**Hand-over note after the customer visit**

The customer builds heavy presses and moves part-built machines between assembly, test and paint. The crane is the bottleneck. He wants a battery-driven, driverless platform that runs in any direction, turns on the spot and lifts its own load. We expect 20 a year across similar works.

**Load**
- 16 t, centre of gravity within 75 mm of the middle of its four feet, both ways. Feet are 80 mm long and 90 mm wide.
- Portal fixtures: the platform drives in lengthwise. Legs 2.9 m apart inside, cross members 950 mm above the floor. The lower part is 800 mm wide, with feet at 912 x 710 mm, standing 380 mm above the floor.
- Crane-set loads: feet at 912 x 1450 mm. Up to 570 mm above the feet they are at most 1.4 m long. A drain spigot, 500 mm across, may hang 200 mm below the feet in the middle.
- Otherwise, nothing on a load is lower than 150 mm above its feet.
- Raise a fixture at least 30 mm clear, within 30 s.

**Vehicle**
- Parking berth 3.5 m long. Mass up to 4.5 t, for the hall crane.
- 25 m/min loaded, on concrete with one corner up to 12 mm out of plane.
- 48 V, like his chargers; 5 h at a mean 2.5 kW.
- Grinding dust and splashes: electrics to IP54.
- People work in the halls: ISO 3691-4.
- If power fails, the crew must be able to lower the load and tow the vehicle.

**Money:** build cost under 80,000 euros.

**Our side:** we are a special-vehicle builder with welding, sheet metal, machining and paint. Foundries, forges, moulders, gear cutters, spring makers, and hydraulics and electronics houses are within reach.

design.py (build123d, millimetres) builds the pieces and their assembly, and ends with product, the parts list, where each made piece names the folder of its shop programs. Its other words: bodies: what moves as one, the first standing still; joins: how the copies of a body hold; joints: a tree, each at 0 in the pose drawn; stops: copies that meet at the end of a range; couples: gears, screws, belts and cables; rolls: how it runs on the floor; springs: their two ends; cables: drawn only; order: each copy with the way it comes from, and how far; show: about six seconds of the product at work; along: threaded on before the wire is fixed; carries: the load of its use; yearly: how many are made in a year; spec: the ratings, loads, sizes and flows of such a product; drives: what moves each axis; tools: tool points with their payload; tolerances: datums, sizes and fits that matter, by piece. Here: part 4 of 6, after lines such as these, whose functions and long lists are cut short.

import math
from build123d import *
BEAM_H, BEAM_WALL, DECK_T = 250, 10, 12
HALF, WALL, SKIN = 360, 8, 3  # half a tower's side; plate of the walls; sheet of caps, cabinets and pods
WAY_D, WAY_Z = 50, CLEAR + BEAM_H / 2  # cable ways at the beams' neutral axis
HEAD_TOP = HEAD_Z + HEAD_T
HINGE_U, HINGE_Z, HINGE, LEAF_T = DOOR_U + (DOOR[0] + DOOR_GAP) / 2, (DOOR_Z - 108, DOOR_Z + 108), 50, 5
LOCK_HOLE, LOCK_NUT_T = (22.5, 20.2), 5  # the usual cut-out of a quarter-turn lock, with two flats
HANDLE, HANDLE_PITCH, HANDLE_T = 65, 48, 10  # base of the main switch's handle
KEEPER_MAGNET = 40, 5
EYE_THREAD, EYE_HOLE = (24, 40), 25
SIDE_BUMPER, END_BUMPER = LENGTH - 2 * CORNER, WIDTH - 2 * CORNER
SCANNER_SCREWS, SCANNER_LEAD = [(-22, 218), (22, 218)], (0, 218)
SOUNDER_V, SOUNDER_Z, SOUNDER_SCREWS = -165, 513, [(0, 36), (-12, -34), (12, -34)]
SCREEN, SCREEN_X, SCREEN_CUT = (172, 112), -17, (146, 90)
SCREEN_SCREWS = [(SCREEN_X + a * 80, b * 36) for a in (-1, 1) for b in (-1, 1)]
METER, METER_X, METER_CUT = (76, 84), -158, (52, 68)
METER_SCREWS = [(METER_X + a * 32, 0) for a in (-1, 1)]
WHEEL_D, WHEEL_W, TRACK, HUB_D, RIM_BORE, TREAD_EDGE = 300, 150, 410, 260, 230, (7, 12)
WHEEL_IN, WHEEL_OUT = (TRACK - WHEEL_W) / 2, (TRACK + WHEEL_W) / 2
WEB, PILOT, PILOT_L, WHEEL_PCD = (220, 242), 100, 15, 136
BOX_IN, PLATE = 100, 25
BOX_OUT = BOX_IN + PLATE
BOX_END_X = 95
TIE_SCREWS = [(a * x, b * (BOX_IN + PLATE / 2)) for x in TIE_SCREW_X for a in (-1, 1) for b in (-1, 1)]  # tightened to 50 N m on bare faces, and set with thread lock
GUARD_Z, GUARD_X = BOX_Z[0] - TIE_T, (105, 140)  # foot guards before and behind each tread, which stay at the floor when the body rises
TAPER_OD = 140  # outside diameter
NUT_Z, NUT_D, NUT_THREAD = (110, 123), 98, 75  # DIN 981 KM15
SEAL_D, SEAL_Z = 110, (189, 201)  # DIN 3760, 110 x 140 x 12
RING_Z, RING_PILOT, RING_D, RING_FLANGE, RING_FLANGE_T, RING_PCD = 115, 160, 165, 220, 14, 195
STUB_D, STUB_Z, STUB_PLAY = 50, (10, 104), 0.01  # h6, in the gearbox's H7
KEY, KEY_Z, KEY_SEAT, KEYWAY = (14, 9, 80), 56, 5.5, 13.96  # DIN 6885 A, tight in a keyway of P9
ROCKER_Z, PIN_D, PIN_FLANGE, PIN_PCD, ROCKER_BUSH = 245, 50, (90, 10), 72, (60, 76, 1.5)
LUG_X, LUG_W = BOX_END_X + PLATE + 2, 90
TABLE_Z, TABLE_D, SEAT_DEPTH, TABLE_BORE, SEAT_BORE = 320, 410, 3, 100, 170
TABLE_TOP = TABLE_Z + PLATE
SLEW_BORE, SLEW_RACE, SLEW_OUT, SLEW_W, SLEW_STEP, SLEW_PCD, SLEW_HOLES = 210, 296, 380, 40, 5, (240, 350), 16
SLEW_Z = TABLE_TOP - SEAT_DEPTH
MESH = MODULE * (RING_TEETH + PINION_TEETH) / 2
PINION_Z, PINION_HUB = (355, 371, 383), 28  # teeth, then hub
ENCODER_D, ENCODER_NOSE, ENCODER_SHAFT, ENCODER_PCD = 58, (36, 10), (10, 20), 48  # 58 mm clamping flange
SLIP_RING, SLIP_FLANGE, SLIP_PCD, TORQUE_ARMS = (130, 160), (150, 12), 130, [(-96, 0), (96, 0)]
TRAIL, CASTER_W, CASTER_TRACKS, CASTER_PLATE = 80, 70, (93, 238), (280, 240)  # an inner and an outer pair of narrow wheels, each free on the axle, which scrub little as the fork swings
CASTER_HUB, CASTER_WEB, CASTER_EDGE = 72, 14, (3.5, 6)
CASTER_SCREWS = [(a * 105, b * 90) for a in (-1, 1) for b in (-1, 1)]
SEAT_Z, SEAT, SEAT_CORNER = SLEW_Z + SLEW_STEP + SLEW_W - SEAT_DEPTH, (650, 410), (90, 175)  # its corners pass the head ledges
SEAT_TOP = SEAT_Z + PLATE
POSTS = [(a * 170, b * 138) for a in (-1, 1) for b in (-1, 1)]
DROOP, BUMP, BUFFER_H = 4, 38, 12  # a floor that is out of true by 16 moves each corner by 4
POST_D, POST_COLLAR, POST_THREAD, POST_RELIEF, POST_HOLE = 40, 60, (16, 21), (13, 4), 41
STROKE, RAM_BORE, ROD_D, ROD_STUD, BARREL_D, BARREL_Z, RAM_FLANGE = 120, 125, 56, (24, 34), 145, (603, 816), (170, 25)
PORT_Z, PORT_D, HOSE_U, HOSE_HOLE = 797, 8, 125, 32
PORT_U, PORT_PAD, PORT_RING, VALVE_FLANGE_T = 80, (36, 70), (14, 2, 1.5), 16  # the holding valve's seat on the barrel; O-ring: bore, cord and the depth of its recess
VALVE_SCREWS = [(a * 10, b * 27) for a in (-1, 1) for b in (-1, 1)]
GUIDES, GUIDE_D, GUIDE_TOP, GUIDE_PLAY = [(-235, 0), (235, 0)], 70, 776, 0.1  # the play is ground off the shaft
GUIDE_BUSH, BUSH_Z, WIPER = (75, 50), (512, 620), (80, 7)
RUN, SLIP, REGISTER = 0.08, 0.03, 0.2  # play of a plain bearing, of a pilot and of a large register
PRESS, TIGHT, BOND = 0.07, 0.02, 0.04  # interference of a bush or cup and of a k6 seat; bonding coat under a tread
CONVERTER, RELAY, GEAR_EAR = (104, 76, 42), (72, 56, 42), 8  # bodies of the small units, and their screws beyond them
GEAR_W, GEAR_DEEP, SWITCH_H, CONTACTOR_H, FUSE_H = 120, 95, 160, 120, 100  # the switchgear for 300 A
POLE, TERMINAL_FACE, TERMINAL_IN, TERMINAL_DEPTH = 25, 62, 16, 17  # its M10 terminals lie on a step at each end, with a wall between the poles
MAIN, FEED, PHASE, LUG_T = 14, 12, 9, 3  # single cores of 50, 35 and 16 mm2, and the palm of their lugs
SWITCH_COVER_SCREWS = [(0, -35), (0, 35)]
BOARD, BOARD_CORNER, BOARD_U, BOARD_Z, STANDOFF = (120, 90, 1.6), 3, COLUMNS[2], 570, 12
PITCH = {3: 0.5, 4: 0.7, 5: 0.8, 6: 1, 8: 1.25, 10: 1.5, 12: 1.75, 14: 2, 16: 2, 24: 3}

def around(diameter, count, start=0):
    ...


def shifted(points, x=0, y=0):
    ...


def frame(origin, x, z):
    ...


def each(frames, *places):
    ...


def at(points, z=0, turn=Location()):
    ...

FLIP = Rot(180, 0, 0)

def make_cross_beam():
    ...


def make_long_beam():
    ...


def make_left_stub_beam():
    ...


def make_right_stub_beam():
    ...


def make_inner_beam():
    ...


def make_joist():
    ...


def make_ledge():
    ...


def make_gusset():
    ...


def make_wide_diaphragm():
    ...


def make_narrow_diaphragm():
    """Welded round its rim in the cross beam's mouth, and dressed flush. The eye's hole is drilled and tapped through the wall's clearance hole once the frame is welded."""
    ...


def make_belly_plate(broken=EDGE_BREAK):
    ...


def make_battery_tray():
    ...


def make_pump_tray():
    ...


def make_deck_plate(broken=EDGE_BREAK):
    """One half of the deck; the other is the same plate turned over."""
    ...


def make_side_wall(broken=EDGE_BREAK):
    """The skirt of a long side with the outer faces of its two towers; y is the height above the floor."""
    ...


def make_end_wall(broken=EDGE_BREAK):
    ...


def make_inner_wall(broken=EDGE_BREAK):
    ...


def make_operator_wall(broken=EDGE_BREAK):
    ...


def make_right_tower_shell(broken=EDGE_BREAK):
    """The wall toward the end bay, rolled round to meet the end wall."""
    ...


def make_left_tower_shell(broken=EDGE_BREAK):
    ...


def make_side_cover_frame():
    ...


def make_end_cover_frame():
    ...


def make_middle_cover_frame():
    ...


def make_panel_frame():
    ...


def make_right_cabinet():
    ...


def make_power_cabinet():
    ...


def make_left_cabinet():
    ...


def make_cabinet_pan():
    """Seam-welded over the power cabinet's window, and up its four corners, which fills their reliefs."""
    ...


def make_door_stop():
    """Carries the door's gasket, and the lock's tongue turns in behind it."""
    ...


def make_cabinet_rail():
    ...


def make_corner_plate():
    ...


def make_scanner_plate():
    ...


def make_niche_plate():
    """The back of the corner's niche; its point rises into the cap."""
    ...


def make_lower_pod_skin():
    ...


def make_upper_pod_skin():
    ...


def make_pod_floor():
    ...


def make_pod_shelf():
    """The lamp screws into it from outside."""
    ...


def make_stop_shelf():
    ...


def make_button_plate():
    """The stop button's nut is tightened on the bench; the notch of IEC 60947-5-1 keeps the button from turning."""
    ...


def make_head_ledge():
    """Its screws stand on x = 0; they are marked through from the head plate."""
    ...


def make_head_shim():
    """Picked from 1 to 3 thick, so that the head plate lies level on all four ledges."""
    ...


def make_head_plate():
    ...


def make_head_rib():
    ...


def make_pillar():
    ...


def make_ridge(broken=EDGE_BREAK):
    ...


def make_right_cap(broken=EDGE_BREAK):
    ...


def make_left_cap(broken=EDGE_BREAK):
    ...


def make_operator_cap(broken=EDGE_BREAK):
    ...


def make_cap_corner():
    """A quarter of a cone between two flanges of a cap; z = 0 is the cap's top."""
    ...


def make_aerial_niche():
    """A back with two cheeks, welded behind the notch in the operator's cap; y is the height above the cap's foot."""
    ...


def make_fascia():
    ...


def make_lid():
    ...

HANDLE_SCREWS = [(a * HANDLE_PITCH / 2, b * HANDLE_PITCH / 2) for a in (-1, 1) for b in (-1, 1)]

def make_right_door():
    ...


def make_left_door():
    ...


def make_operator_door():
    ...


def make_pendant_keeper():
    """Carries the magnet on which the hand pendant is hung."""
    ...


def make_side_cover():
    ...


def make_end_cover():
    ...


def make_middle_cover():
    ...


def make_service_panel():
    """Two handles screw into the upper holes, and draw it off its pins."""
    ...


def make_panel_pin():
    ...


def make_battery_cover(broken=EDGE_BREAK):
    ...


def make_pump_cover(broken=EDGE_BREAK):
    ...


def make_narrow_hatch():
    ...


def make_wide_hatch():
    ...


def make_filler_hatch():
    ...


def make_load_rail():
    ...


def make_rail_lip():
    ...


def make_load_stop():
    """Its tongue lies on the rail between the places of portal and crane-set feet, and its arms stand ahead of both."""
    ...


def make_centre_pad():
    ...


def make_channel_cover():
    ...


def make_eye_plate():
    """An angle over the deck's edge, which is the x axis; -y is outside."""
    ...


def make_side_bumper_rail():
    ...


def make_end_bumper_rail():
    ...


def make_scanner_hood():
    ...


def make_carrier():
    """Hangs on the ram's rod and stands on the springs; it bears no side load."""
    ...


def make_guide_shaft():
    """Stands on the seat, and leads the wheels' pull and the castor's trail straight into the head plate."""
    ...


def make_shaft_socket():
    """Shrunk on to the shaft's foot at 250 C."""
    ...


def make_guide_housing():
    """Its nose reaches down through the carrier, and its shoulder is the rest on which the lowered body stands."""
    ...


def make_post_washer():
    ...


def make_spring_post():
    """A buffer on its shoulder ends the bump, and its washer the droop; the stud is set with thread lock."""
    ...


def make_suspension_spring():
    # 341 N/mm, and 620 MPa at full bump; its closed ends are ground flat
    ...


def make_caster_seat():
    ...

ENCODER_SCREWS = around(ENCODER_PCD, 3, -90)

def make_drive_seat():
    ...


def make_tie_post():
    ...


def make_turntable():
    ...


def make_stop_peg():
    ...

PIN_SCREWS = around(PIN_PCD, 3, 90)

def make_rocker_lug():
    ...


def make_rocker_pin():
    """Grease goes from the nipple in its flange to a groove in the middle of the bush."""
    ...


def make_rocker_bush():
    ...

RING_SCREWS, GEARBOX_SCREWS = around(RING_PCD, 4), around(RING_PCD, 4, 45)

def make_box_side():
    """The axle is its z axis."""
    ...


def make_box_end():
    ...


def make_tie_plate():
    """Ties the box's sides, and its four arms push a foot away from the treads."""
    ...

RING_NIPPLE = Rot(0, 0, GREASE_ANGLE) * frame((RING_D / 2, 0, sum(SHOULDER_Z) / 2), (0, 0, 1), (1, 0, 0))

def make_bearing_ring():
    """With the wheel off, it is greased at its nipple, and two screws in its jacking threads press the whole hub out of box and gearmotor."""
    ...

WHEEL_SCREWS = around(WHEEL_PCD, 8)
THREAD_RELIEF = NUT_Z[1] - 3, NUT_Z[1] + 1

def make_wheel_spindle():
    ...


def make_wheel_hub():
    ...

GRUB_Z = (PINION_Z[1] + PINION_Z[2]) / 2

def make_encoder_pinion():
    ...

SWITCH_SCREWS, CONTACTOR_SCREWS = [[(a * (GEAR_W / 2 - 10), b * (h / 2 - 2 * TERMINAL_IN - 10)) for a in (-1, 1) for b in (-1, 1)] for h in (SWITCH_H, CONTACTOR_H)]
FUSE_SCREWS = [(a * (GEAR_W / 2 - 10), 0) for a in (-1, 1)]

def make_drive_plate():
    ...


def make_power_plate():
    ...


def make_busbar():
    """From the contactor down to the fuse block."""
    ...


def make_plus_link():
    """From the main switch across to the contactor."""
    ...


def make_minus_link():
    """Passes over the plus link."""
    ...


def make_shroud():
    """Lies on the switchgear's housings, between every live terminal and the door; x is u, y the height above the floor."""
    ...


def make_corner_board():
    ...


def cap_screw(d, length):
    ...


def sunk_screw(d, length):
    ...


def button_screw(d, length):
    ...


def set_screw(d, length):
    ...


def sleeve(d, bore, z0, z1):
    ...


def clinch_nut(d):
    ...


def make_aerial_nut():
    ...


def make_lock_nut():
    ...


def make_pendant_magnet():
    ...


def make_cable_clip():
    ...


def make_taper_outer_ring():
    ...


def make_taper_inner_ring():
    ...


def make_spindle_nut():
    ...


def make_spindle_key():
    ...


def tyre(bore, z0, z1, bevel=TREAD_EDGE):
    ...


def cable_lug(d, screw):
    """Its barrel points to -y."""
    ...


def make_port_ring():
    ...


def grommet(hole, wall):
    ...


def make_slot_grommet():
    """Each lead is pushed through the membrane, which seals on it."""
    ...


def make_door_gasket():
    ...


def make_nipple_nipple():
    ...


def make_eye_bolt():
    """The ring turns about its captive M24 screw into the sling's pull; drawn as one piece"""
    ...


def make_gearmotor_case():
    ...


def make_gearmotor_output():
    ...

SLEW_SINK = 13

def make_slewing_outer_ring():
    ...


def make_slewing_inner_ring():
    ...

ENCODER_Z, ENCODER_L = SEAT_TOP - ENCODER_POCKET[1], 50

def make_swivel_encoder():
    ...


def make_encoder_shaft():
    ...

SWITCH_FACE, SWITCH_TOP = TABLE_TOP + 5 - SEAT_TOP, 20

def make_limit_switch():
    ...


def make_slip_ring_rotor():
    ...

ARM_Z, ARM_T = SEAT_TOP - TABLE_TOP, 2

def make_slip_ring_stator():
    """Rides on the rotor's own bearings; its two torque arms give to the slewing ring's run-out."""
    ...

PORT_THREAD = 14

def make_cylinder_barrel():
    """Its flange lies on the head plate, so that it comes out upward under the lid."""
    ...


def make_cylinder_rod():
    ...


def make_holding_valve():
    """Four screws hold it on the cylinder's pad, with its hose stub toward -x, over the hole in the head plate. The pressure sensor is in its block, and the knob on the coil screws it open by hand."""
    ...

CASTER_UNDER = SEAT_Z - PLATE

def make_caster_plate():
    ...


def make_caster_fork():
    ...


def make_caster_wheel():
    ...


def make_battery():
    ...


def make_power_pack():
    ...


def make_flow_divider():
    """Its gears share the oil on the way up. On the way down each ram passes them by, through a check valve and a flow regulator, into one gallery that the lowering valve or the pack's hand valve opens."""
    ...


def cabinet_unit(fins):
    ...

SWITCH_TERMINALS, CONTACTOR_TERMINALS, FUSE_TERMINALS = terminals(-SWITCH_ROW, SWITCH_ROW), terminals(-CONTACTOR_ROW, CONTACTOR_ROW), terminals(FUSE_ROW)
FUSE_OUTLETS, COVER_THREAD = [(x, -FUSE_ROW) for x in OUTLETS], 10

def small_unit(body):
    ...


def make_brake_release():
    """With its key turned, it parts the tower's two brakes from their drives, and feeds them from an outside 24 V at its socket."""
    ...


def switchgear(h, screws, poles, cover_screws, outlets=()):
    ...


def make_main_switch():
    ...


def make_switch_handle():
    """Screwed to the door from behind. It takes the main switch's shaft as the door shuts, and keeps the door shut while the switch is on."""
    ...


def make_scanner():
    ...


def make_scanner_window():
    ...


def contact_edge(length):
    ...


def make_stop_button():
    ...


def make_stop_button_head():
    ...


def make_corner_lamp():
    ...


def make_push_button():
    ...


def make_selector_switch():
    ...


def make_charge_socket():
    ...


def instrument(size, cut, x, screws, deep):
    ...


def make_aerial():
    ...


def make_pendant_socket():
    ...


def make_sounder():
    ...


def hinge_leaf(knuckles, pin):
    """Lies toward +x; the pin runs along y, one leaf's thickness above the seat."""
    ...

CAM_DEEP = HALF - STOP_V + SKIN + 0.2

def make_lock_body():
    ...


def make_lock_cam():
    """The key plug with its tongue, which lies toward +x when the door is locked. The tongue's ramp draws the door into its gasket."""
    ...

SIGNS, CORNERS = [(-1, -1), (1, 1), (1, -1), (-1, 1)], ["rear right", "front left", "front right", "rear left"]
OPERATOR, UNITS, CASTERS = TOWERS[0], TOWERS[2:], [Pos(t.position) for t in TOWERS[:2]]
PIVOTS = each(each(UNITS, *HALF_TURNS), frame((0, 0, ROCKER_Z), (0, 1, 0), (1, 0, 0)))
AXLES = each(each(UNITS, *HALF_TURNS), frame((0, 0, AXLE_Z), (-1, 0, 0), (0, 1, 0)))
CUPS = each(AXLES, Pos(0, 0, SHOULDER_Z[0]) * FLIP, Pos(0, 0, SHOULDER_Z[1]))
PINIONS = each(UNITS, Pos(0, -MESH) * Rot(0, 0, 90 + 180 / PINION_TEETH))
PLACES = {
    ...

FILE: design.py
    "Encoder shaft": each(PINIONS, Pos(0, 0, ENCODER_Z)),
    "Encoder pinion": each(PINIONS, Pos(0, 0, PINION_Z[0])),
    "Pinion set screw": each(PINIONS, frame((1 - ENCODER_SHAFT[0] / 2 - 10, 0, GRUB_Z), (0, 0, 1), (-1, 0, 0))),
    "Slewing inner ring": each(UNITS, Pos(0, 0, SLEW_Z)),
    "Slewing outer ring": each(UNITS, Pos(0, 0, SLEW_Z)),
    "Inner ring screw": each(UNITS, *at(around(SLEW_PCD[0], SLEW_HOLES), SEAT_TOP)),
    "Outer ring screw": each(UNITS, *at(around(SLEW_PCD[1], SLEW_HOLES), SLEW_Z + SLEW_W - SLEW_SINK)),
    "Slip ring stator": each(UNITS, Pos(0, 0, TABLE_TOP)),
    "Slip ring rotor": each(UNITS, Pos(0, 0, TABLE_TOP)),
    "Stator screw, thread lock": each(UNITS, *at(TORQUE_ARMS, SEAT_TOP + ARM_T)),
    "Rotor screw": each(UNITS, *at(around(SLIP_PCD, 4), TABLE_Z, FLIP)),
    "Turntable": each(UNITS, Pos(0, 0, TABLE_TOP)),
    "Turntable grommet": each(UNITS, Pos(0, 0, TABLE_Z) * FLIP),
    "Stop peg": each(UNITS, Pos(0, MESH, TABLE_TOP)),
    "Rocker lug": each(PIVOTS, Pos(0, 0, LUG_X + PLATE)),
    "Rocker pin": each(PIVOTS, Pos(0, 0, LUG_X + PLATE)),
    "Pin screw": each(PIVOTS, *at(PIN_SCREWS, LUG_X + PLATE + PIN_FLANGE[1])),
    "Grease nipple": each(PIVOTS, Pos(0, 0, LUG_X + PLATE + PIN_FLANGE[1])) + each(AXLES, RING_NIPPLE),
    "Rocker bush": each(PIVOTS, Pos(0, 0, BOX_END_X + PLATE) * FLIP),
    "Box end": each(PIVOTS, Pos(0, 0, BOX_END_X + PLATE)),
    "Box side": each(AXLES, Pos(0, 0, BOX_OUT)),
    "Tie plate": each(UNITS, Pos(0, 0, GUARD_Z) * FLIP),
    "Tie screw": each(UNITS, *at(TIE_SCREWS, GUARD_Z, FLIP)),
    "Gearmotor": AXLES,
    "Gearmotor output": AXLES,
    "Bearing ring": AXLES,

    "Ring screw": each(AXLES, *at(RING_SCREWS, BOX_OUT + RING_FLANGE_T)),
    "Gearmotor screw": each(AXLES, *at(GEARBOX_SCREWS, BOX_OUT + RING_FLANGE_T)),
    "Bearing cup": CUPS,
    "Bearing cone": CUPS,
    "Hub seal": AXLES,
    "Wheel spindle": AXLES,
    "Spindle nut": AXLES,
    "Spindle key": each(AXLES, frame((STUB_D / 2 - KEY_SEAT, 0, KEY_Z), (0, 0, 1), (1, 0, 0))),
    "Wheel hub": AXLES,
    "Drive tyre": AXLES,
    "Wheel screw": each(AXLES, *at(WHEEL_SCREWS, WEB[1])),
}


def placed(name, piece):
    return [place * piece for place in PLACES[name]]


if __name__ == "__main__":
    assembly = Compound(children=[
        *placed("Cross beam", make_cross_beam()),  # Cross beam
        *placed("Long beam", make_long_beam()),  # Long beam
        *placed("Left stub beam", make_left_stub_beam()),  # Left stub beam
        *placed("Right stub beam", make_right_stub_beam()),  # Right stub beam
        *placed("Narrow diaphragm", make_narrow_diaphragm()),  # Narrow diaphragm
        *placed("Wide diaphragm", make_wide_diaphragm()),  # Wide diaphragm
        *placed("Belly plate", make_belly_plate()),  # Belly plate
        *placed("Inner beam", make_inner_beam()),  # Inner beam
        *placed("Joist", make_joist()),  # Joist
        *placed("Ledge", make_ledge()),  # Ledge
        *placed("Gusset", make_gusset()),  # Gusset
        *placed("Battery tray", make_battery_tray()),  # Battery tray
        *placed("Pump tray", make_pump_tray()),  # Pump tray
        *placed("Deck plate", make_deck_plate()),  # Deck plate
        *placed("Side wall", make_side_wall()),  # Side wall
        *placed("End wall", make_end_wall()),  # End wall
        *placed("Operator wall", make_operator_wall()),  # Operator wall
        *placed("Inner wall", make_inner_wall()),  # Inner wall
        *placed("Right tower shell", make_right_tower_shell()),  # Right tower shell
        *placed("Left tower shell", make_left_tower_shell()),  # Left tower shell
        *placed("Side cover frame", make_side_cover_frame()),  # Side cover frame
        *placed("End cover frame", make_end_cover_frame()),  # End cover frame
        *placed("Middle cover frame", make_middle_cover_frame()),  # Middle cover frame
        *placed("Panel frame", make_panel_frame()),  # Panel frame
        *placed("Right cabinet", make_right_cabinet()),  # Right cabinet
        *placed("Power cabinet", make_power_cabinet()),  # Power cabinet
        *placed("Cabinet pan", make_cabinet_pan()),  # Cabinet pan
        *placed("Left cabinet", make_left_cabinet()),  # Left cabinet
        *placed("Cabinet rail", make_cabinet_rail()),  # Cabinet rail
        *placed("Door stop", make_door_stop()),  # Door stop
        *placed("Door gasket", make_door_gasket()),  # Door gasket
        *placed("Scanner plate", make_scanner_plate()),  # Scanner plate
        *placed("Corner plate", make_corner_plate()),  # Corner plate
        *placed("Niche plate", make_niche_plate()),  # Niche plate
        *placed("Lower pod skin", make_lower_pod_skin()),  # Lower pod skin
        *placed("Upper pod skin", make_upper_pod_skin()),  # Upper pod skin
        *placed("Pod floor", make_pod_floor()),  # Pod floor
        *placed("Pod shelf", make_pod_shelf()),  # Pod shelf
        *placed("Stop shelf", make_stop_shelf()),  # Stop shelf
        *placed("Head ledge", make_head_ledge()),  # Head ledge
        *placed("Head shim", make_head_shim()),  # Head shim
        *placed("Head plate", make_head_plate()),  # Head plate
        *placed("Head screw", cap_screw(16, 55)),  # Head screw
        *placed("Head rib", make_head_rib()),  # Head rib
        *placed("Pillar", make_pillar()),  # Pillar
        *placed("Ridge", make_ridge()),  # Ridge
        *placed("Ridge screw", sunk_screw(4, 12)),  # Ridge screw
        *placed("Operator cap", make_operator_cap()),  # Operator cap
        *placed("Right cap", make_right_cap()),  # Right cap
        *placed("Left cap", make_left_cap()),  # Left cap
        *placed("Cap corner", make_cap_corner()),  # Cap corner
        *placed("Aerial niche", make_aerial_niche()),  # Aerial niche
        *placed("Fascia", make_fascia()),  # Fascia
        *placed("Lid", make_lid()),  # Lid
        *placed("Lid screw, thread lock", button_screw(8, 20)),  # Lid screw, thread lock
        *placed("Operator door", make_operator_door()),  # Operator door
        *placed("Right door", make_right_door()),  # Right door
        *placed("Left door", make_left_door()),  # Left door
        *placed("Hinge wall leaf", hinge_leaf([(-HINGE / 2, -10.1), (10.1, HINGE / 2)], True)),  # Hinge wall leaf
        *placed("Hinge door leaf", hinge_leaf([(-10, 10)], False)),  # Hinge door leaf
        *placed("Hinge wall screw", sunk_screw(5, 12)),  # Hinge wall screw
        *placed("Hinge door screw", sunk_screw(5, 12)),  # Hinge door screw
        *placed("Lock body", make_lock_body()),  # Lock body
        *placed("Lock nut", make_lock_nut()),  # Lock nut
        *placed("Lock cam", make_lock_cam()),  # Lock cam
        *placed("Pendant keeper", make_pendant_keeper()),  # Pendant keeper
        *placed("Pendant magnet", make_pendant_magnet()),  # Pendant magnet
        *placed("Pendant socket", make_pendant_socket()),  # Pendant socket
        *placed("Pendant screw, thread lock", button_screw(4, 10)),  # Pendant screw, thread lock
        *placed("Cable clip", make_cable_clip()),  # Cable clip
        *placed("Switch handle", make_switch_handle()),  # Switch handle
        *placed("Switch handle screw", cap_screw(4, 12)),  # Switch handle screw
        *placed("Side cover", make_side_cover()),  # Side cover
        *placed("End cover", make_end_cover()),  # End cover
        *placed("Middle cover", make_middle_cover()),  # Middle cover
        *placed("Service panel", make_service_panel()),  # Service panel
        *placed("Panel pin", make_panel_pin()),  # Panel pin
        *placed("Cover screw", sunk_screw(6, 16)),  # Cover screw
        *placed("Battery cover", make_battery_cover()),  # Battery cover
        *placed("Pump cover", make_pump_cover()),  # Pump cover
        *placed("Bay screw", sunk_screw(6, 20)),  # Bay screw
        *placed("Narrow hatch", make_narrow_hatch()),  # Narrow hatch
        *placed("Wide hatch", make_wide_hatch()),  # Wide hatch
        *placed("Filler hatch", make_filler_hatch()),  # Filler hatch
        *placed("Hatch screw", sunk_screw(4, 12)),  # Hatch screw
        *placed("Load rail", make_load_rail()),  # Load rail
        *placed("Rail lip", make_rail_lip()),  # Rail lip
        *placed("Load stop", make_load_stop()),  # Load stop
        *placed("Centre pad", make_centre_pad()),  # Centre pad
        *placed("Rail screw", sunk_screw(8, 25)),  # Rail screw
        *placed("Channel cover", make_channel_cover()),  # Channel cover
        *placed("Channel screw, thread lock", button_screw(6, 12)),  # Channel screw, thread lock
        *placed("Eye plate", make_eye_plate()),  # Eye plate
        *placed("Eye plate screw, thread lock", button_screw(6, 16)),  # Eye plate screw, thread lock
        *placed("Eye bolt", make_eye_bolt()),  # Eye bolt
        *placed("Side bumper rail", make_side_bumper_rail()),  # Side bumper rail
        *placed("End bumper rail", make_end_bumper_rail()),  # End bumper rail
        *placed("Bumper screw", sunk_screw(6, 16)),  # Bumper screw
        *placed("Side contact edge", contact_edge(SIDE_BUMPER)),  # Side contact edge
        *placed("End contact edge", contact_edge(END_BUMPER)),  # End contact edge
        *placed("Scanner hood", make_scanner_hood()),  # Scanner hood
        *placed("Laser scanner", make_scanner()),  # Laser scanner
        *placed("Scanner window", make_scanner_window()),  # Scanner window
        *placed("Scanner screw", cap_screw(5, 16)),  # Scanner screw
        *placed("Stop button", make_stop_button()),  # Stop button
        *placed("Stop button head", make_stop_button_head()),  # Stop button head
        *placed("Corner lamp", make_corner_lamp()),  # Corner lamp
        *placed("Button plate", make_button_plate()),  # Button plate
        *placed("Button plate screw", sunk_screw(4, 10)),  # Button plate screw
        *placed("Pod nut", sleeve(29, 22, 0, 6)),  # Pod nut
        *placed("Push button", make_push_button()),  # Push button
        *placed("Selector switch", make_selector_switch()),  # Selector switch
        *placed("Console nut", sleeve(29, 22, 0, 6)),  # Console nut
        *placed("Touch screen", instrument(SCREEN, SCREEN_CUT, SCREEN_X, SCREEN_SCREWS, 26)),  # Touch screen
        *placed("Battery meter", instrument(METER, METER_CUT, METER_X, METER_SCREWS, 26)),  # Battery meter
        *placed("Console screw", cap_screw(4, 10)),  # Console screw
        *placed("Aerial", make_aerial()),  # Aerial
        *placed("Aerial nut", make_aerial_nut()),  # Aerial nut
        *placed("Reset button", make_push_button()),  # Reset button
        *placed("Reset nut", sleeve(29, 22, 0, 6)),  # Reset nut
        *placed("Charge socket", make_charge_socket()),  # Charge socket
        *placed("Charge socket nut", sleeve(42, 32, 0, 5)),  # Charge socket nut
        *placed("Sounder", make_sounder()),  # Sounder
        *placed("Sounder screw", sunk_screw(4, 16)),  # Sounder screw
        *placed("Drive plate", make_drive_plate()),  # Drive plate
        *placed("Power plate", make_power_plate()),  # Power plate
        *placed("Way grommet", grommet(WAY_D, BEAM_WALL)),  # Way grommet
        *placed("Slot grommet", make_slot_grommet()),  # Slot grommet
        *placed("Plate screw, thread lock", cap_screw(6, 10)),  # Plate screw, thread lock
        *placed("Standoff", sleeve(4.2, 3, 0, STANDOFF)),  # Standoff
        *placed("Corner board", make_corner_board()),  # Corner board
        *placed("Board screw", button_screw(3, 6)),  # Board screw
        *placed("Safety controller", cabinet_unit(0)),  # Safety controller
        *placed("Industrial PC", cabinet_unit(8)),  # Industrial PC
        *placed("Safety relay", small_unit(RELAY)),  # Safety relay
        *placed("Servo drive", cabinet_unit(5)),  # Servo drive
        *placed("Brake release", make_brake_release()),  # Brake release
        *placed("Main switch", make_main_switch()),  # Main switch
        *placed("Contactor", switchgear(CONTACTOR_H, CONTACTOR_SCREWS, CONTACTOR_TERMINALS, [(0, 0)])),  # Contactor
        *placed("Fuse block", switchgear(FUSE_H, FUSE_SCREWS, FUSE_TERMINALS, [(0, 0)], FUSE_OUTLETS)),  # Fuse block
        *placed("Busbar", make_busbar()),  # Busbar
        *placed("Plus link", make_plus_link()),  # Plus link
        *placed("Minus link", make_minus_link()),  # Minus link
        *placed("Busbar screw, thread lock", cap_screw(10, 20)),  # Busbar screw, thread lock
        *placed("Battery lug", cable_lug(MAIN, 10)),  # Battery lug
        *placed("Feed lug", cable_lug(FEED, 8)),  # Feed lug
        *placed("Pump lug", cable_lug(PHASE, 8)),  # Pump lug
        *placed("Battery lug screw, thread lock", cap_screw(10, 16)),  # Battery lug screw, thread lock
        *placed("Outlet screw, thread lock", cap_screw(8, 16)),  # Outlet screw, thread lock
        *placed("Shroud", make_shroud()),  # Shroud
        *placed("Shroud screw", button_screw(4, 10)),  # Shroud screw
        *placed("Precharge unit", small_unit(RELAY)),  # Precharge unit
        *placed("DC converter", small_unit(CONVERTER)),  # DC converter
        *placed("Rack nut", clinch_nut(5)),  # Rack nut
        *placed("Unit screw", cap_screw(5, 10)),  # Unit screw
        *placed("Switchgear screw, thread lock", cap_screw(5, 10)),  # Switchgear screw, thread lock
        *placed("Battery", make_battery()),  # Battery
        *placed("Power pack", make_power_pack()),  # Power pack
        *placed("Flow divider", make_flow_divider()),  # Flow divider
        *placed("Tray screw, thread lock", cap_screw(10, 20)),  # Tray screw, thread lock
        *placed("Guide housing", make_guide_housing()),  # Guide housing
        *placed("Guide bush", sleeve(GUIDE_BUSH[0] + PRESS, GUIDE_D + RUN, 0, GUIDE_BUSH[1])),  # Guide bush
        *placed("Guide wiper", sleeve(WIPER[0] + 0.2, GUIDE_D - GUIDE_PLAY, 0, WIPER[1])),  # Guide wiper
        *placed("Housing screw", cap_screw(12, 40)),  # Housing screw
        *placed("Cylinder barrel", make_cylinder_barrel()),  # Cylinder barrel
        *placed("Cylinder rod", make_cylinder_rod()),  # Cylinder rod
        *placed("Cylinder screw", cap_screw(16, 45)),  # Cylinder screw
        *placed("Port ring", make_port_ring()),  # Port ring
        *placed("Holding valve", make_holding_valve()),  # Holding valve
        *placed("Valve screw", cap_screw(6, 25)),  # Valve screw
        *placed("Carrier", make_carrier()),  # Carrier
        *placed("Shaft socket", make_shaft_socket()),  # Shaft socket
        *placed("Socket screw", cap_screw(12, 40)),  # Socket screw
        *placed("Guide shaft", make_guide_shaft()),  # Guide shaft
        *placed("Spring post", make_spring_post()),  # Spring post
        *placed("Bump buffer", sleeve(POST_COLLAR, POST_D - 0.5, 0, BUFFER_H)),  # Bump buffer
        *placed("Suspension spring", make_suspension_spring()),  # Suspension spring
        *placed("Post washer", make_post_washer()),  # Post washer
        *placed("Post screw, thread lock", cap_screw(16, 35)),  # Post screw, thread lock
        *placed("Caster seat", make_caster_seat()),  # Caster seat
        *placed("Caster plate", make_caster_plate()),  # Caster plate
        *placed("Caster fork", make_caster_fork()),  # Caster fork
        *placed("Caster wheel", make_caster_wheel()),  # Caster wheel
        *placed("Caster tyre", tyre(250 + BOND, -CASTER_W / 2, CASTER_W / 2, CASTER_EDGE)),  # Caster tyre
        *placed("Caster screw", cap_screw(16, 45)),  # Caster screw
        *placed("Drive seat", make_drive_seat()),  # Drive seat
        *placed("Fixed peg", make_stop_peg()),  # Fixed peg
        *placed("Tie post", make_tie_post()),  # Tie post
        *placed("Limit switch", make_limit_switch()),  # Limit switch
        *placed("Swivel encoder", make_swivel_encoder()),  # Swivel encoder
        *placed("Encoder screw", cap_screw(4, 16)),  # Encoder screw
        *placed("Encoder shaft", make_encoder_shaft()),  # Encoder shaft
        *placed("Encoder pinion", make_encoder_pinion()),  # Encoder pinion
        *placed("Pinion set screw", set_screw(5, 10)),  # Pinion set screw
        *placed("Slewing inner ring", make_slewing_inner_ring()),  # Slewing inner ring
        *placed("Slewing outer ring", make_slewing_outer_ring()),  # Slewing outer ring
        *placed("Inner ring screw", cap_screw(12, 55)),  # Inner ring screw
        *placed("Outer ring screw", cap_screw(12, 45)),  # Outer ring screw
        *placed("Slip ring stator", make_slip_ring_stator()),  # Slip ring stator
        *placed("Slip ring rotor", make_slip_ring_rotor()),  # Slip ring rotor
        *placed("Stator screw, thread lock", cap_screw(6, 12)),  # Stator screw, thread lock
        *placed("Rotor screw", cap_screw(6, 35)),  # Rotor screw
        *placed("Turntable", make_turntable()),  # Turntable
        *placed("Turntable grommet", grommet(TABLE_BORE, 20)),  # Turntable grommet
        *placed("Stop peg", make_stop_peg()),  # Stop peg
        *placed("Rocker lug", make_rocker_lug()),  # Rocker lug
        *placed("Rocker pin", make_rocker_pin()),  # Rocker pin
        *placed("Pin screw", cap_screw(8, 25)),  # Pin screw
        *placed("Grease nipple", make_nipple_nipple()),  # Grease nipple
        *placed("Rocker bush", make_rocker_bush()),  # Rocker bush
        *placed("Box end", make_box_end()),  # Box end
        *placed("Box side", make_box_side()),  # Box side
        *placed("Tie plate", make_tie_plate()),  # Tie plate
        *placed("Tie screw", sunk_screw(10, 30)),  # Tie screw
        *placed("Gearmotor", make_gearmotor_case()),  # Gearmotor
        *placed("Gearmotor output", make_gearmotor_output()),  # Gearmotor output
        *placed("Bearing ring", make_bearing_ring()),  # Bearing ring
        *placed("Ring screw", cap_screw(12, 35)),  # Ring screw
        *placed("Gearmotor screw", cap_screw(12, 55)),  # Gearmotor screw
        *placed("Bearing cup", make_taper_outer_ring()),  # Bearing cup
        *placed("Bearing cone", make_taper_inner_ring()),  # Bearing cone
        *placed("Hub seal", sleeve(TAPER_OD, SEAL_D, *SEAL_Z)),  # Hub seal
        *placed("Wheel spindle", make_wheel_spindle()),  # Wheel spindle
        *placed("Spindle nut", make_spindle_nut()),  # Spindle nut
        *placed("Spindle key", make_spindle_key()),  # Spindle key
        *placed("Wheel hub", make_wheel_hub()),  # Wheel hub
        *placed("Drive tyre", tyre(HUB_D, WHEEL_IN, WHEEL_OUT)),  # Drive tyre
        *placed("Wheel screw", cap_screw(14, 40)),  # Wheel screw
    ])


# ================================================================ the product
S235, S355, DC01, ALU = "mild steel S235", "structural steel S355", "steel DC01", "aluminium 5052-H32"
YELLOW, GREY, PRIMER = "#d2bc14 paint", "#b9c0cc paint", "dark grey paint"


def made(material, finish, *names, **more):
    return {name: {"folder": name.lower().replace(" ", "_"), "material": material, "finish": finish, **more} for name in names}


def standard(size, *names, finish="blackened steel"):
    return {name: {"bought": size, "finish": finish} for name in names}


def unit(what, material, finish, grams, *threads):
    return {"bought": what, "material": material, "finish": finish, "grams": grams, **({"threads": list(threads)} if threads else {})}


def thread(male, d, z0, z1, pitch=None, x=0, y=0):
    return {"male": male, "d": d, "pitch": pitch or PITCH[d], "from": [x, y, z0], "to": [x, y, z1]}


def tapped(d, points, z0, z1, pitch=None):
    return [thread(False, d, z0, z1, pitch, x, y) for x, y in points]


GEARMOTOR = "right-angle servo gearmotor 48 V 2.2 kW 3000 rpm, planetary gearbox 90:1, 570 N m at its hollow shaft 50, spring brake 10 N m on the motor, absolute encoder"
CYLINDER = "flanged hydraulic cylinder 125/56 x 120, 210 bar, single-acting, breather on the rod side, valve pad with four M6, rod stud M24, with built-in position encoder"
SLEWING_RING = "slewing bearing 210 x 402 x 45, crossed roller, external gear module 3, 132 teeth, sealed, static 281 kN"
CASTER = "heavy swivel castor with four wheels 300 x 70 and foot guard, polyurethane, 8000 kg, trail 80, tapped plate 280 x 240"
WHEEL_BEARING, ENCODER = "taper roller bearing 30216, 80 x 140 x 28.25", "absolute multiturn encoder 58 mm, CANopen, clamping flange, shaft 10 x 20 with flat"
SLIP_RING_UNIT = "sealed slip ring 130 x 160, six ways of 60 A (120 A peak) and sixteen screened ways of 5 A"
SCANNER = "safety laser scanner 270 degrees, 24 V 4 W, two OSSD outputs, scan data over Ethernet"
STOP = "compact emergency stop button 22 mm with plug, 40 mm mushroom head, two channels"
DOOR_HINGE, CAM_LOCK = "cabinet butt hinge 50 x 50, 180 degrees", "quarter-turn cam lock with detent and escutcheon 28 x 85, shank M22 with flats 20"
PANEL_THREAD, PANEL_NUT = thread(True, 22, -20, 0, 1.5), unit("panel nut M22x1.5", "PA6", "grey plastic", 3, thread(False, 22, 0, 6, 1.5))
POST_HOLES = tapped(POST_THREAD[0], POSTS, -SEAT_DEPTH, -PLATE)
TERMINAL_Z, COVER_SCREW_Z = (TERMINAL_FACE, TERMINAL_FACE - TERMINAL_DEPTH), (GEAR_DEEP, GEAR_DEEP - COVER_THREAD)

PIECES = {
    **made(S235, YELLOW, "Cross beam", "Long beam", "Left stub beam", "Right stub beam", "Inner beam", "Joist", "Ledge", "Gusset", "Narrow diaphragm", "Wide diaphragm", "Belly plate", "Battery tray", "Pump tray", "Deck plate", "Side wall", "End wall",
           "Operator wall", "Inner wall", "Right tower shell", "Left tower shell", "Side cover frame", "End cover frame", "Middle cover frame", "Panel frame", "Cabinet rail", "Scanner plate",
           "Corner plate", "Niche plate", "Pod shelf", "Stop shelf", "Pillar", "Side cover", "End cover", "Middle cover", "Service panel", "Panel pin", "Battery cover", "Pump cover", "Load rail", "Rail lip", "Centre pad",
           "Operator door", "Right door", "Left door"),
    **made(DC01, YELLOW, "Lower pod skin", "Upper pod skin", "Pod floor", "Ridge", "Operator cap", "Right cap", "Left cap", "Cap corner", "Aerial niche",
           "Scanner hood", "Right cabinet", "Power cabinet", "Cabinet pan", "Left cabinet", "Door stop", "Button plate"),
    **made(S355, YELLOW, "Head plate", "Head rib", "Head ledge", "Load stop"),
    **made("copper", "tin", "Busbar", "Plus link", "Minus link"),
    **made("PC V0", "clear", "Shroud"),
    **made(ALU, GREY, "Lid", "Narrow hatch", "Wide hatch", "Filler hatch"),
    **made(ALU, "#6f6a68 paint", "Fascia"),
    **made(DC01, "black paint", "Pendant keeper"),
    **made("stainless steel 304", "stainless steel", "Channel cover", "Eye plate"),
    **made("aluminium 6063-T6", "aluminium", "Side bumper rail", "End bumper rail"),
    **made("galvanised steel DX51D", "zinc steel", "Drive plate", "Power plate", "Head shim"),
    **made("FR4", "green plastic", "Corner board"),
    **made(S355, PRIMER, "Carrier", "Turntable", "Rocker lug", "Box side", "Box end", "Tie plate", "Stop peg", "Tie post"),
    **made(S355, PRIMER, "Fixed peg", folder="stop_peg"),
    **made(S355, PRIMER, "Caster seat", "Drive seat", threads=POST_HOLES),
    **made("hardened shaft steel", "ground steel", "Guide shaft"),
    **made("steel C45", "blackened steel", "Guide housing", "Shaft socket", "Bearing ring", "Wheel hub"),
    **made(S355, "zinc steel", "Post washer"),
    **made("alloy steel 42CrMo4", "blackened steel", "Rocker pin"),
    **made("alloy steel 42CrMo4", "blackened steel", "Spring post", threads=[thread(True, POST_THREAD[0], -POST_THREAD[1], -POST_RELIEF[1])]),
    **made("alloy steel 42CrMo4", "blackened steel", "Wheel spindle", threads=[thread(True, NUT_THREAD, STUB_Z[1], THREAD_RELIEF[0], 2)]),
    **made("phosphor bronze", "bronze", "Rocker bush"),
    **made("spring steel", "blue paint", "Suspension spring"),
    **made("steel C45", "blackened steel", "Encoder pinion"),
    **standard("ISO7380 M8x20", "Lid screw, thread lock"),
    **standard("ISO7380 M6x12", "Channel screw, thread lock"),
    **standard("ISO7380 M6x16", "Eye plate screw, thread lock"),
    **standard("ISO7380 M4x10", "Pendant screw, thread lock"),
    **standard("ISO7380 M4x10", "Shroud screw", finish="zinc steel"),
    **standard("ISO7380 M3x6", "Board screw", finish="zinc steel"),
    **standard("ISO10642 M4x10", "Button plate screw"),
    **standard("ISO10642 M4x12", "Hatch screw", "Ridge screw"),
    **standard("ISO10642 M4x16", "Sounder screw"),
    **standard("ISO10642 M5x12", "Hinge wall screw", "Hinge door screw", finish="zinc steel"),
    **standard("ISO10642 M6x16", "Cover screw", "Bumper screw"),
    **standard("ISO10642 M6x20", "Bay screw"),
    **standard("ISO10642 M8x25", "Rail screw"),
    **standard("ISO10642 M10x30", "Tie screw"),
    **standard("ISO4762 M4x10", "Console screw"),
    **standard("ISO4762 M4x12", "Switch handle screw"),
    **standard("ISO4762 M4x16", "Encoder screw"),
    **standard("ISO4762 M5x10", "Unit screw", "Switchgear screw, thread lock"),
    **standard("ISO4762 M5x16", "Scanner screw"),
    **standard("ISO4762 M6x10", "Plate screw, thread lock"),
    **standard("ISO4762 M6x12", "Stator screw, thread lock"),
    **standard("ISO4762 M6x25", "Valve screw"),
    **standard("ISO4762 M6x35", "Rotor screw"),
    **standard("ISO4762 M8x16", "Outlet screw, thread lock", finish="zinc steel"),
    **standard("ISO4762 M8x25", "Pin screw"),
    **standard("ISO4762 M10x16", "Battery lug screw, thread lock", finish="zinc steel"),
    **standard("ISO4762 M10x20", "Busbar screw, thread lock", finish="zinc steel"),
    **standard("ISO4762 M10x20", "Tray screw, thread lock"),
    **standard("ISO4762 M12x35", "Ring screw"),
    **standard("ISO4762 M12x40", "Housing screw", "Socket screw"),
    **standard("ISO4762 M12x45", "Outer ring screw"),
    **standard("ISO4762 M12x55", "Inner ring screw", "Gearmotor screw"),
    **standard("ISO4762 M14x40", "Wheel screw"),
    **standard("ISO4762 M16x35", "Post screw, thread lock"),
    **standard("ISO4762 M16x45", "Cylinder screw", "Caster screw"),
    **standard("ISO4762 M16x55", "Head screw"),
    **standard("ISO4026 M5x10", "Pinion set screw"),
    **standard("ISO4035 M6", "Aerial nut", finish="nickel"),
    **standard(f"ORING {PORT_RING[0]}x{PORT_RING[1]}", "Port ring", finish="black rubber"),
    **standard(f"MAGNET {KEEPER_MAGNET[0]}x{KEEPER_MAGNET[1]}", "Pendant magnet", finish="nickel"),
    **standard("CLINCH M5", "Rack nut", finish="zinc steel"),
    **standard(f"STANDOFF M3x{STANDOFF}", "Standoff", finish="zinc steel"),
    **dict.fromkeys(("Pod nut", "Console nut", "Reset nut"), PANEL_NUT),
    "Hinge wall leaf": unit(DOOR_HINGE, "zinc", "#6cc88c paint", 50),
    "Hinge door leaf": unit(DOOR_HINGE, "zinc", "#6cc88c paint", 40),
    "Lock body": unit(CAM_LOCK, "zinc", "#d9b3a0 paint", 75, thread(True, 22, 4 - CAM_DEEP, 0, 1.5)),
    "Lock nut": unit("hexagon lock nut M22x1.5, 27 across flats", "steel", "zinc steel", 10, thread(False, 22, 0, LOCK_NUT_T, 1.5)),
    "Lock cam": unit(CAM_LOCK, "steel", "blackened steel", 60),
    "Pendant socket": unit("flange socket for the hand pendant, 12 poles, with cap", "zinc", "grey paint", 90),
    "Eye bolt": unit("swivel eye bolt M24, 3200 kg in any direction, forged alloy steel", "alloy steel", "blackened steel", 900, thread(True, EYE_THREAD[0], -EYE_THREAD[1], 0)),
    "Side contact edge": unit(f"safety contact edge 40 x 60, 8k2, {SIDE_BUMPER} long", "rubber EPDM", "black rubber", 2800),
    "End contact edge": unit(f"safety contact edge 40 x 60, 8k2, {END_BUMPER} long", "rubber EPDM", "black rubber", 2200),
    "Laser scanner": unit(SCANNER, "aluminium", YELLOW, 520, *tapped(5, SCANNER_SCREWS, SKIN, SKIN + 12)),
    "Scanner window": unit(SCANNER, "PC", "black plastic", 90),
    "Stop button": unit(STOP, "PA6", "black plastic", 42, thread(True, 22, -14, 0, 1.5)),
    "Stop button head": unit(STOP, "PA6", "#b0140f plastic", 14),
    "Corner lamp": unit("dome signal lamp 22 mm, LED 24 V 1 W, green", "PC", "#22c030 plastic", 45, PANEL_THREAD),
    **dict.fromkeys(("Push button", "Reset button"), unit("panel push button 22 mm, 1 NO, 24 V", "stainless steel", "stainless steel", 40, PANEL_THREAD)),
    "Selector switch": unit("selector switch 22 mm with locating lug, 2 positions, 24 V", "zinc", "light grey plastic", 50, PANEL_THREAD),
    "Touch screen": unit("touch screen 7 inch, 24 V 8 W", "ABS", "#c4bcb0 plastic", 520, *tapped(4, shifted(SCREEN_SCREWS, -SCREEN_X), 0, 7)),
    "Battery meter": unit("charge meter with display, 24 V 1 W, CAN", "ABS", "#85858a plastic", 130, *tapped(4, shifted(METER_SCREWS, -METER_X), 0, 7)),
    "Aerial": unit("right-angle stub antenna 2.4 and 5 GHz", "brass", "dark grey plastic", 14, thread(True, 6, -8, 0)),
    "Charge socket": unit("charge socket 60 V 100 A with pilot contact and cap, M32", "PA6", "black plastic", 140, thread(True, 32, -20, 0, 1.5)),
    "Charge socket nut": unit("panel nut M32x1.5", "PA6", "grey plastic", 6, thread(False, 32, 0, 5, 1.5)),
    "Sounder": unit("warning sounder 24 V 3 W, 100 dB", "ABS", "black plastic", 180, *tapped(4, SOUNDER_SCREWS, -WALL, -WALL - 11)),
    "Way grommet": unit("push-in cable grommet for a hole of 50", "rubber EPDM", "black rubber", 6),
    "Turntable grommet": unit("push-in cable grommet for a hole of 100", "rubber EPDM", "black rubber", 25),
    "Slot grommet": unit("push-in membrane cable entry for a slot of 112 x 32, IP54", "rubber EPDM", "black rubber", 12),
    "Door gasket": unit("self-adhesive EPDM foam seal 12 x 9, 1.8 m", "foam", "black rubber", 30),
    "Grease nipple": unit("grease nipple M8x1, DIN 71412 A, straight", "zinc steel", "zinc steel", 4.4, thread(True, 8, -5.5, 0, 1)),
    "Cable clip": unit("self-adhesive cable clip for 5 mm", "PA6", "black plastic", 2),
    "Industrial PC": unit("fanless industrial PC 24 V 30 W, CAN, WLAN, two Ethernet ports, gyro", "aluminium", "dark grey paint", 1800),
    "Safety controller": unit("safety controller 24 V 10 W, PL e, two channels, four 8k2 edge inputs, OSSD inputs, CAN", "PC", "yellow plastic", 900),
    "Safety relay": unit("safety relay 24 V 3 W, force-guided, two 6 A paths, each fused at 5 A, and a mirror contact", "PC", "yellow plastic", 200),
    "DC converter": unit("potted DC converter 48 V to 24 V 20 A, two outputs fused at 6 A and 12 A", "aluminium", "aluminium", 600),
    "Servo drive": unit("servo drive 48 V 60 A, 120 A peak, safe torque off, brake output with a supply terminal of its own, CANopen", "aluminium", "black paint", 1600),
    "Brake release": unit("key-operated brake release for two 24 V brakes, with a socket for an outside supply, fused at 3 A", "PC", "yellow plastic", 190),
    "Main switch": unit("two-pole load-break switch 80 V 300 A with shaft, and a tap fused at 20 A", "PBT", "light grey plastic", 2100,
                        *tapped(10, SWITCH_TERMINALS, *TERMINAL_Z), *tapped(4, SWITCH_COVER_SCREWS, *COVER_SCREW_Z)),
    "Switch handle": unit("door-coupling rotary handle 65 x 65 for three padlocks, four M4 on 48", "PA6", "#b0140f plastic", 90, *tapped(4, HANDLE_SCREWS, 0, HANDLE_T - 2)),
    "Contactor": unit("two-pole DC contactor 80 V 300 A with mirror contact, coil 24 V 8 W", "PBT", "black plastic", 2300, *tapped(10, CONTACTOR_TERMINALS, *TERMINAL_Z), thread(False, 4, *COVER_SCREW_Z)),
    "Precharge unit": unit("precharge unit 48 V, 10 ohm, with link monitor and an output for the contactor's coil", "PBT", "light grey plastic", 220),
    "Fuse block": unit("covered block 80 V for bolt-in fuses, with minus bar: 150 A, 150 A and 80 A", "PBT", "black plastic", 1200,
                       *tapped(10, FUSE_TERMINALS, *TERMINAL_Z), *tapped(8, FUSE_OUTLETS, *TERMINAL_Z), thread(False, 4, *COVER_SCREW_Z)),
    "Battery lug": unit("tubular cable lug 50 mm2, M10", "copper", "tin", 34),
    "Feed lug": unit("tubular cable lug 35 mm2, M8", "copper", "tin", 22),
    "Pump lug": unit("tubular cable lug 16 mm2, M8", "copper", "tin", 12),
    "Battery": unit("lithium iron phosphate battery 48 V 300 Ah with fuse 300 A, charge port with its own fuse 80 A and relay, protection board and thermistors, steel case", "steel", "blue paint", 135000),
    "Power pack": unit("hydraulic power pack 48 V 2.2 kW with start contactor, two-stage pump 15 L/min to 75 bar and 6 L/min above, relief valve 180 bar, hand lowering valve, tank 10 L", "aluminium", "black paint", 31000),
    "Flow divider": unit("four-way flow divider with lowering valve 24 V, G3/8; on each outlet a relief of 180 bar and a lowering bypass with check and flow regulator 3.7 L/min", "steel", "zinc steel", 10500),
    "Guide bush": unit("wrapped composite bush 70 x 75 x 50", "mild steel strip with sintered bronze and PTFE lining", "bronze", 214),
    "Guide wiper": unit("metal-cased rod wiper 70 x 80 x 7", "rubber NBR", "black rubber", 22),
    "Bump buffer": unit("polyurethane buffer ring 60 x 40 x 12, 92 Shore A", "TPU", "#c8781e rubber", 23),
    "Cylinder barrel": unit(CYLINDER, "steel", "black paint", 15100,
                            *[{**thread(False, 6, 0, 0), "from": [-PORT_U, y, PORT_Z - HEAD_TOP + x], "to": [PORT_THREAD - PORT_U, y, PORT_Z - HEAD_TOP + x]} for x, y in VALVE_SCREWS]),
    "Cylinder rod": unit(CYLINDER, "steel", "chrome", 5900, thread(True, ROD_STUD[0], -ROD_STUD[1], 0)),
    "Holding valve": unit("flange-mounted load-holding solenoid valve 24 V 18 W, normally shut, with manual override, G3/8, and pressure sensor 250 bar, 0.5 to 4.5 V", "steel", "zinc steel", 1300),
    "Caster plate": unit(CASTER, "steel", "zinc steel", 20000, *tapped(16, CASTER_SCREWS, SEAT_Z, CASTER_UNDER)),
    "Caster fork": unit(CASTER, "steel", "zinc steel", 34000),
    "Caster wheel": unit(CASTER, "cast iron", "grey paint", 12000),
    "Caster tyre": unit(CASTER, "polyurethane", "#c8781e rubber", 1800),

    "Limit switch": unit("inductive limit switch M18x1, 24 V, 8 mm", "brass", "nickel", 90, thread(True, 18, SWITCH_FACE, 0, 1)),
    "Swivel encoder": unit(ENCODER, "aluminium", "aluminium", 330, *tapped(4, ENCODER_SCREWS, 0, 8)),
    "Encoder shaft": unit(ENCODER, "stainless steel", "stainless steel", 30),
    "Slip ring stator": unit(SLIP_RING_UNIT, "aluminium", "aluminium", 3200),
    "Slip ring rotor": unit(SLIP_RING_UNIT, "aluminium", "aluminium", 3000, *tapped(6, around(SLIP_PCD, 4), 0, SLIP_FLANGE[1])),
    "Slewing inner ring": unit(SLEWING_RING, "bearing steel", "ground steel", 10800, *tapped(12, around(SLEW_PCD[0], SLEW_HOLES), SLEW_STEP + SLEW_W, SLEW_STEP)),
    "Slewing outer ring": unit(SLEWING_RING, "bearing steel", "ground steel", 13800),
    "Gearmotor": unit(GEARMOTOR, "steel", "#3c5a78 paint", 29000, *tapped(12, GEARBOX_SCREWS, BOX_IN, BOX_IN - 22)),
    "Gearmotor output": unit(GEARMOTOR, "steel", "ground steel", 1100),
    "Bearing cup": unit(WHEEL_BEARING, "bearing steel 100Cr6", "ground steel", 528),
    "Bearing cone": unit(WHEEL_BEARING, "bearing steel 100Cr6", "ground steel", 1072),
    "Hub seal": unit("rotary shaft seal 110 x 140 x 12, type A, NBR", "rubber NBR", "black rubber", 110),
    "Spindle nut": unit("bearing lock nut KM15 M75x2, self-locking", "steel", "blackened steel", 330, thread(False, NUT_THREAD, *NUT_Z, 2)),
    "Spindle key": unit("parallel key DIN 6885 A 14 x 9 x 80", "steel C45", "steel", 76),
    "Drive tyre": unit("bonded polyurethane tread 300 x 150, 92 Shore A, 3750 kg as a driven wheel", "polyurethane", "#c8781e rubber", 3100),
}

WHERE = {f"{name}-{i + 1}": place for name, places in PLACES.items() for i, place in enumerate(places)}


def every(*names):
    return [f"{name}-{i + 1}" for name in names for i in range(len(PLACES[name]))]


def share(k, of, *names):
    """The k-th of several equal shares of these pieces' copies."""
    return [copy for name in names for copy in every(name)[k * len(PLACES[name]) // of:(k + 1) * len(PLACES[name]) // of]]


def spot(place, *point):
    return [round(c, 3) for c in (place * Pos(*(point or (0, 0, 0)))).position]


def heading(place, way):
    return [round(c, 4) + 0.0 for c in (place * Pos(*way)).position - place.position]


DOOR_OF = every("Operator door", "Right door", "Left door")
CAP_OF = every("Operator cap", "Right cap", "Left cap")
INNER_WALL_OF, SHELL_OF = every("Operator wall", "Inner wall"), every("Right tower shell", "Left tower shell")
SEAT_OF, RACK_OF = every("Caster seat", "Drive seat"), ["Drive plate-1", "Power plate-1", "Drive plate-2", "Drive plate-3"]
CHAMFER_OF, CABINET_OF = every("Scanner plate", "Corner plate"), every("Right cabinet", "Power cabinet", "Left cabinet")
STUB_OF = ["Left stub beam-2", "Left stub beam-1", "Right stub beam-1", "Right stub beam-2"]
PIN_NIPPLES, RING_NIPPLES = every("Grease nipple")[:4], every("Grease nipple")[4:]
DOOR_FITTINGS = [("Pendant keeper", "Pendant magnet", "Pendant socket", "Pendant screw, thread lock", "Cable clip"), ("Switch handle", "Switch handle screw"), (), ()]
END_OF, SIDE_OF = [1 + (a < 0) for a, b in SIGNS], [1 + (b > 0) for a, b in SIGNS]
UP, ALONG, AXLE = [0, 0, 1], [1, 0, 0], [0, 1, 0]

# ---------------------------------------------------------------- bodies, joints and drives
BODIES, JOINTS, STOPS, DRIVES, SPRINGS, COUPLES, WHEELS = {}, [], [], [], [], [], []


def joint(name, kind, on, moves, copies, point, axis, **more):
    BODIES[moves] = copies
    JOINTS.append({"name": name, "type": kind, "on": on, "moves": moves, "at": point, "axis": axis, **more})


def stop(name, value, *between):
    STOPS.append({"joint": name, "at": value, "between": list(between)})
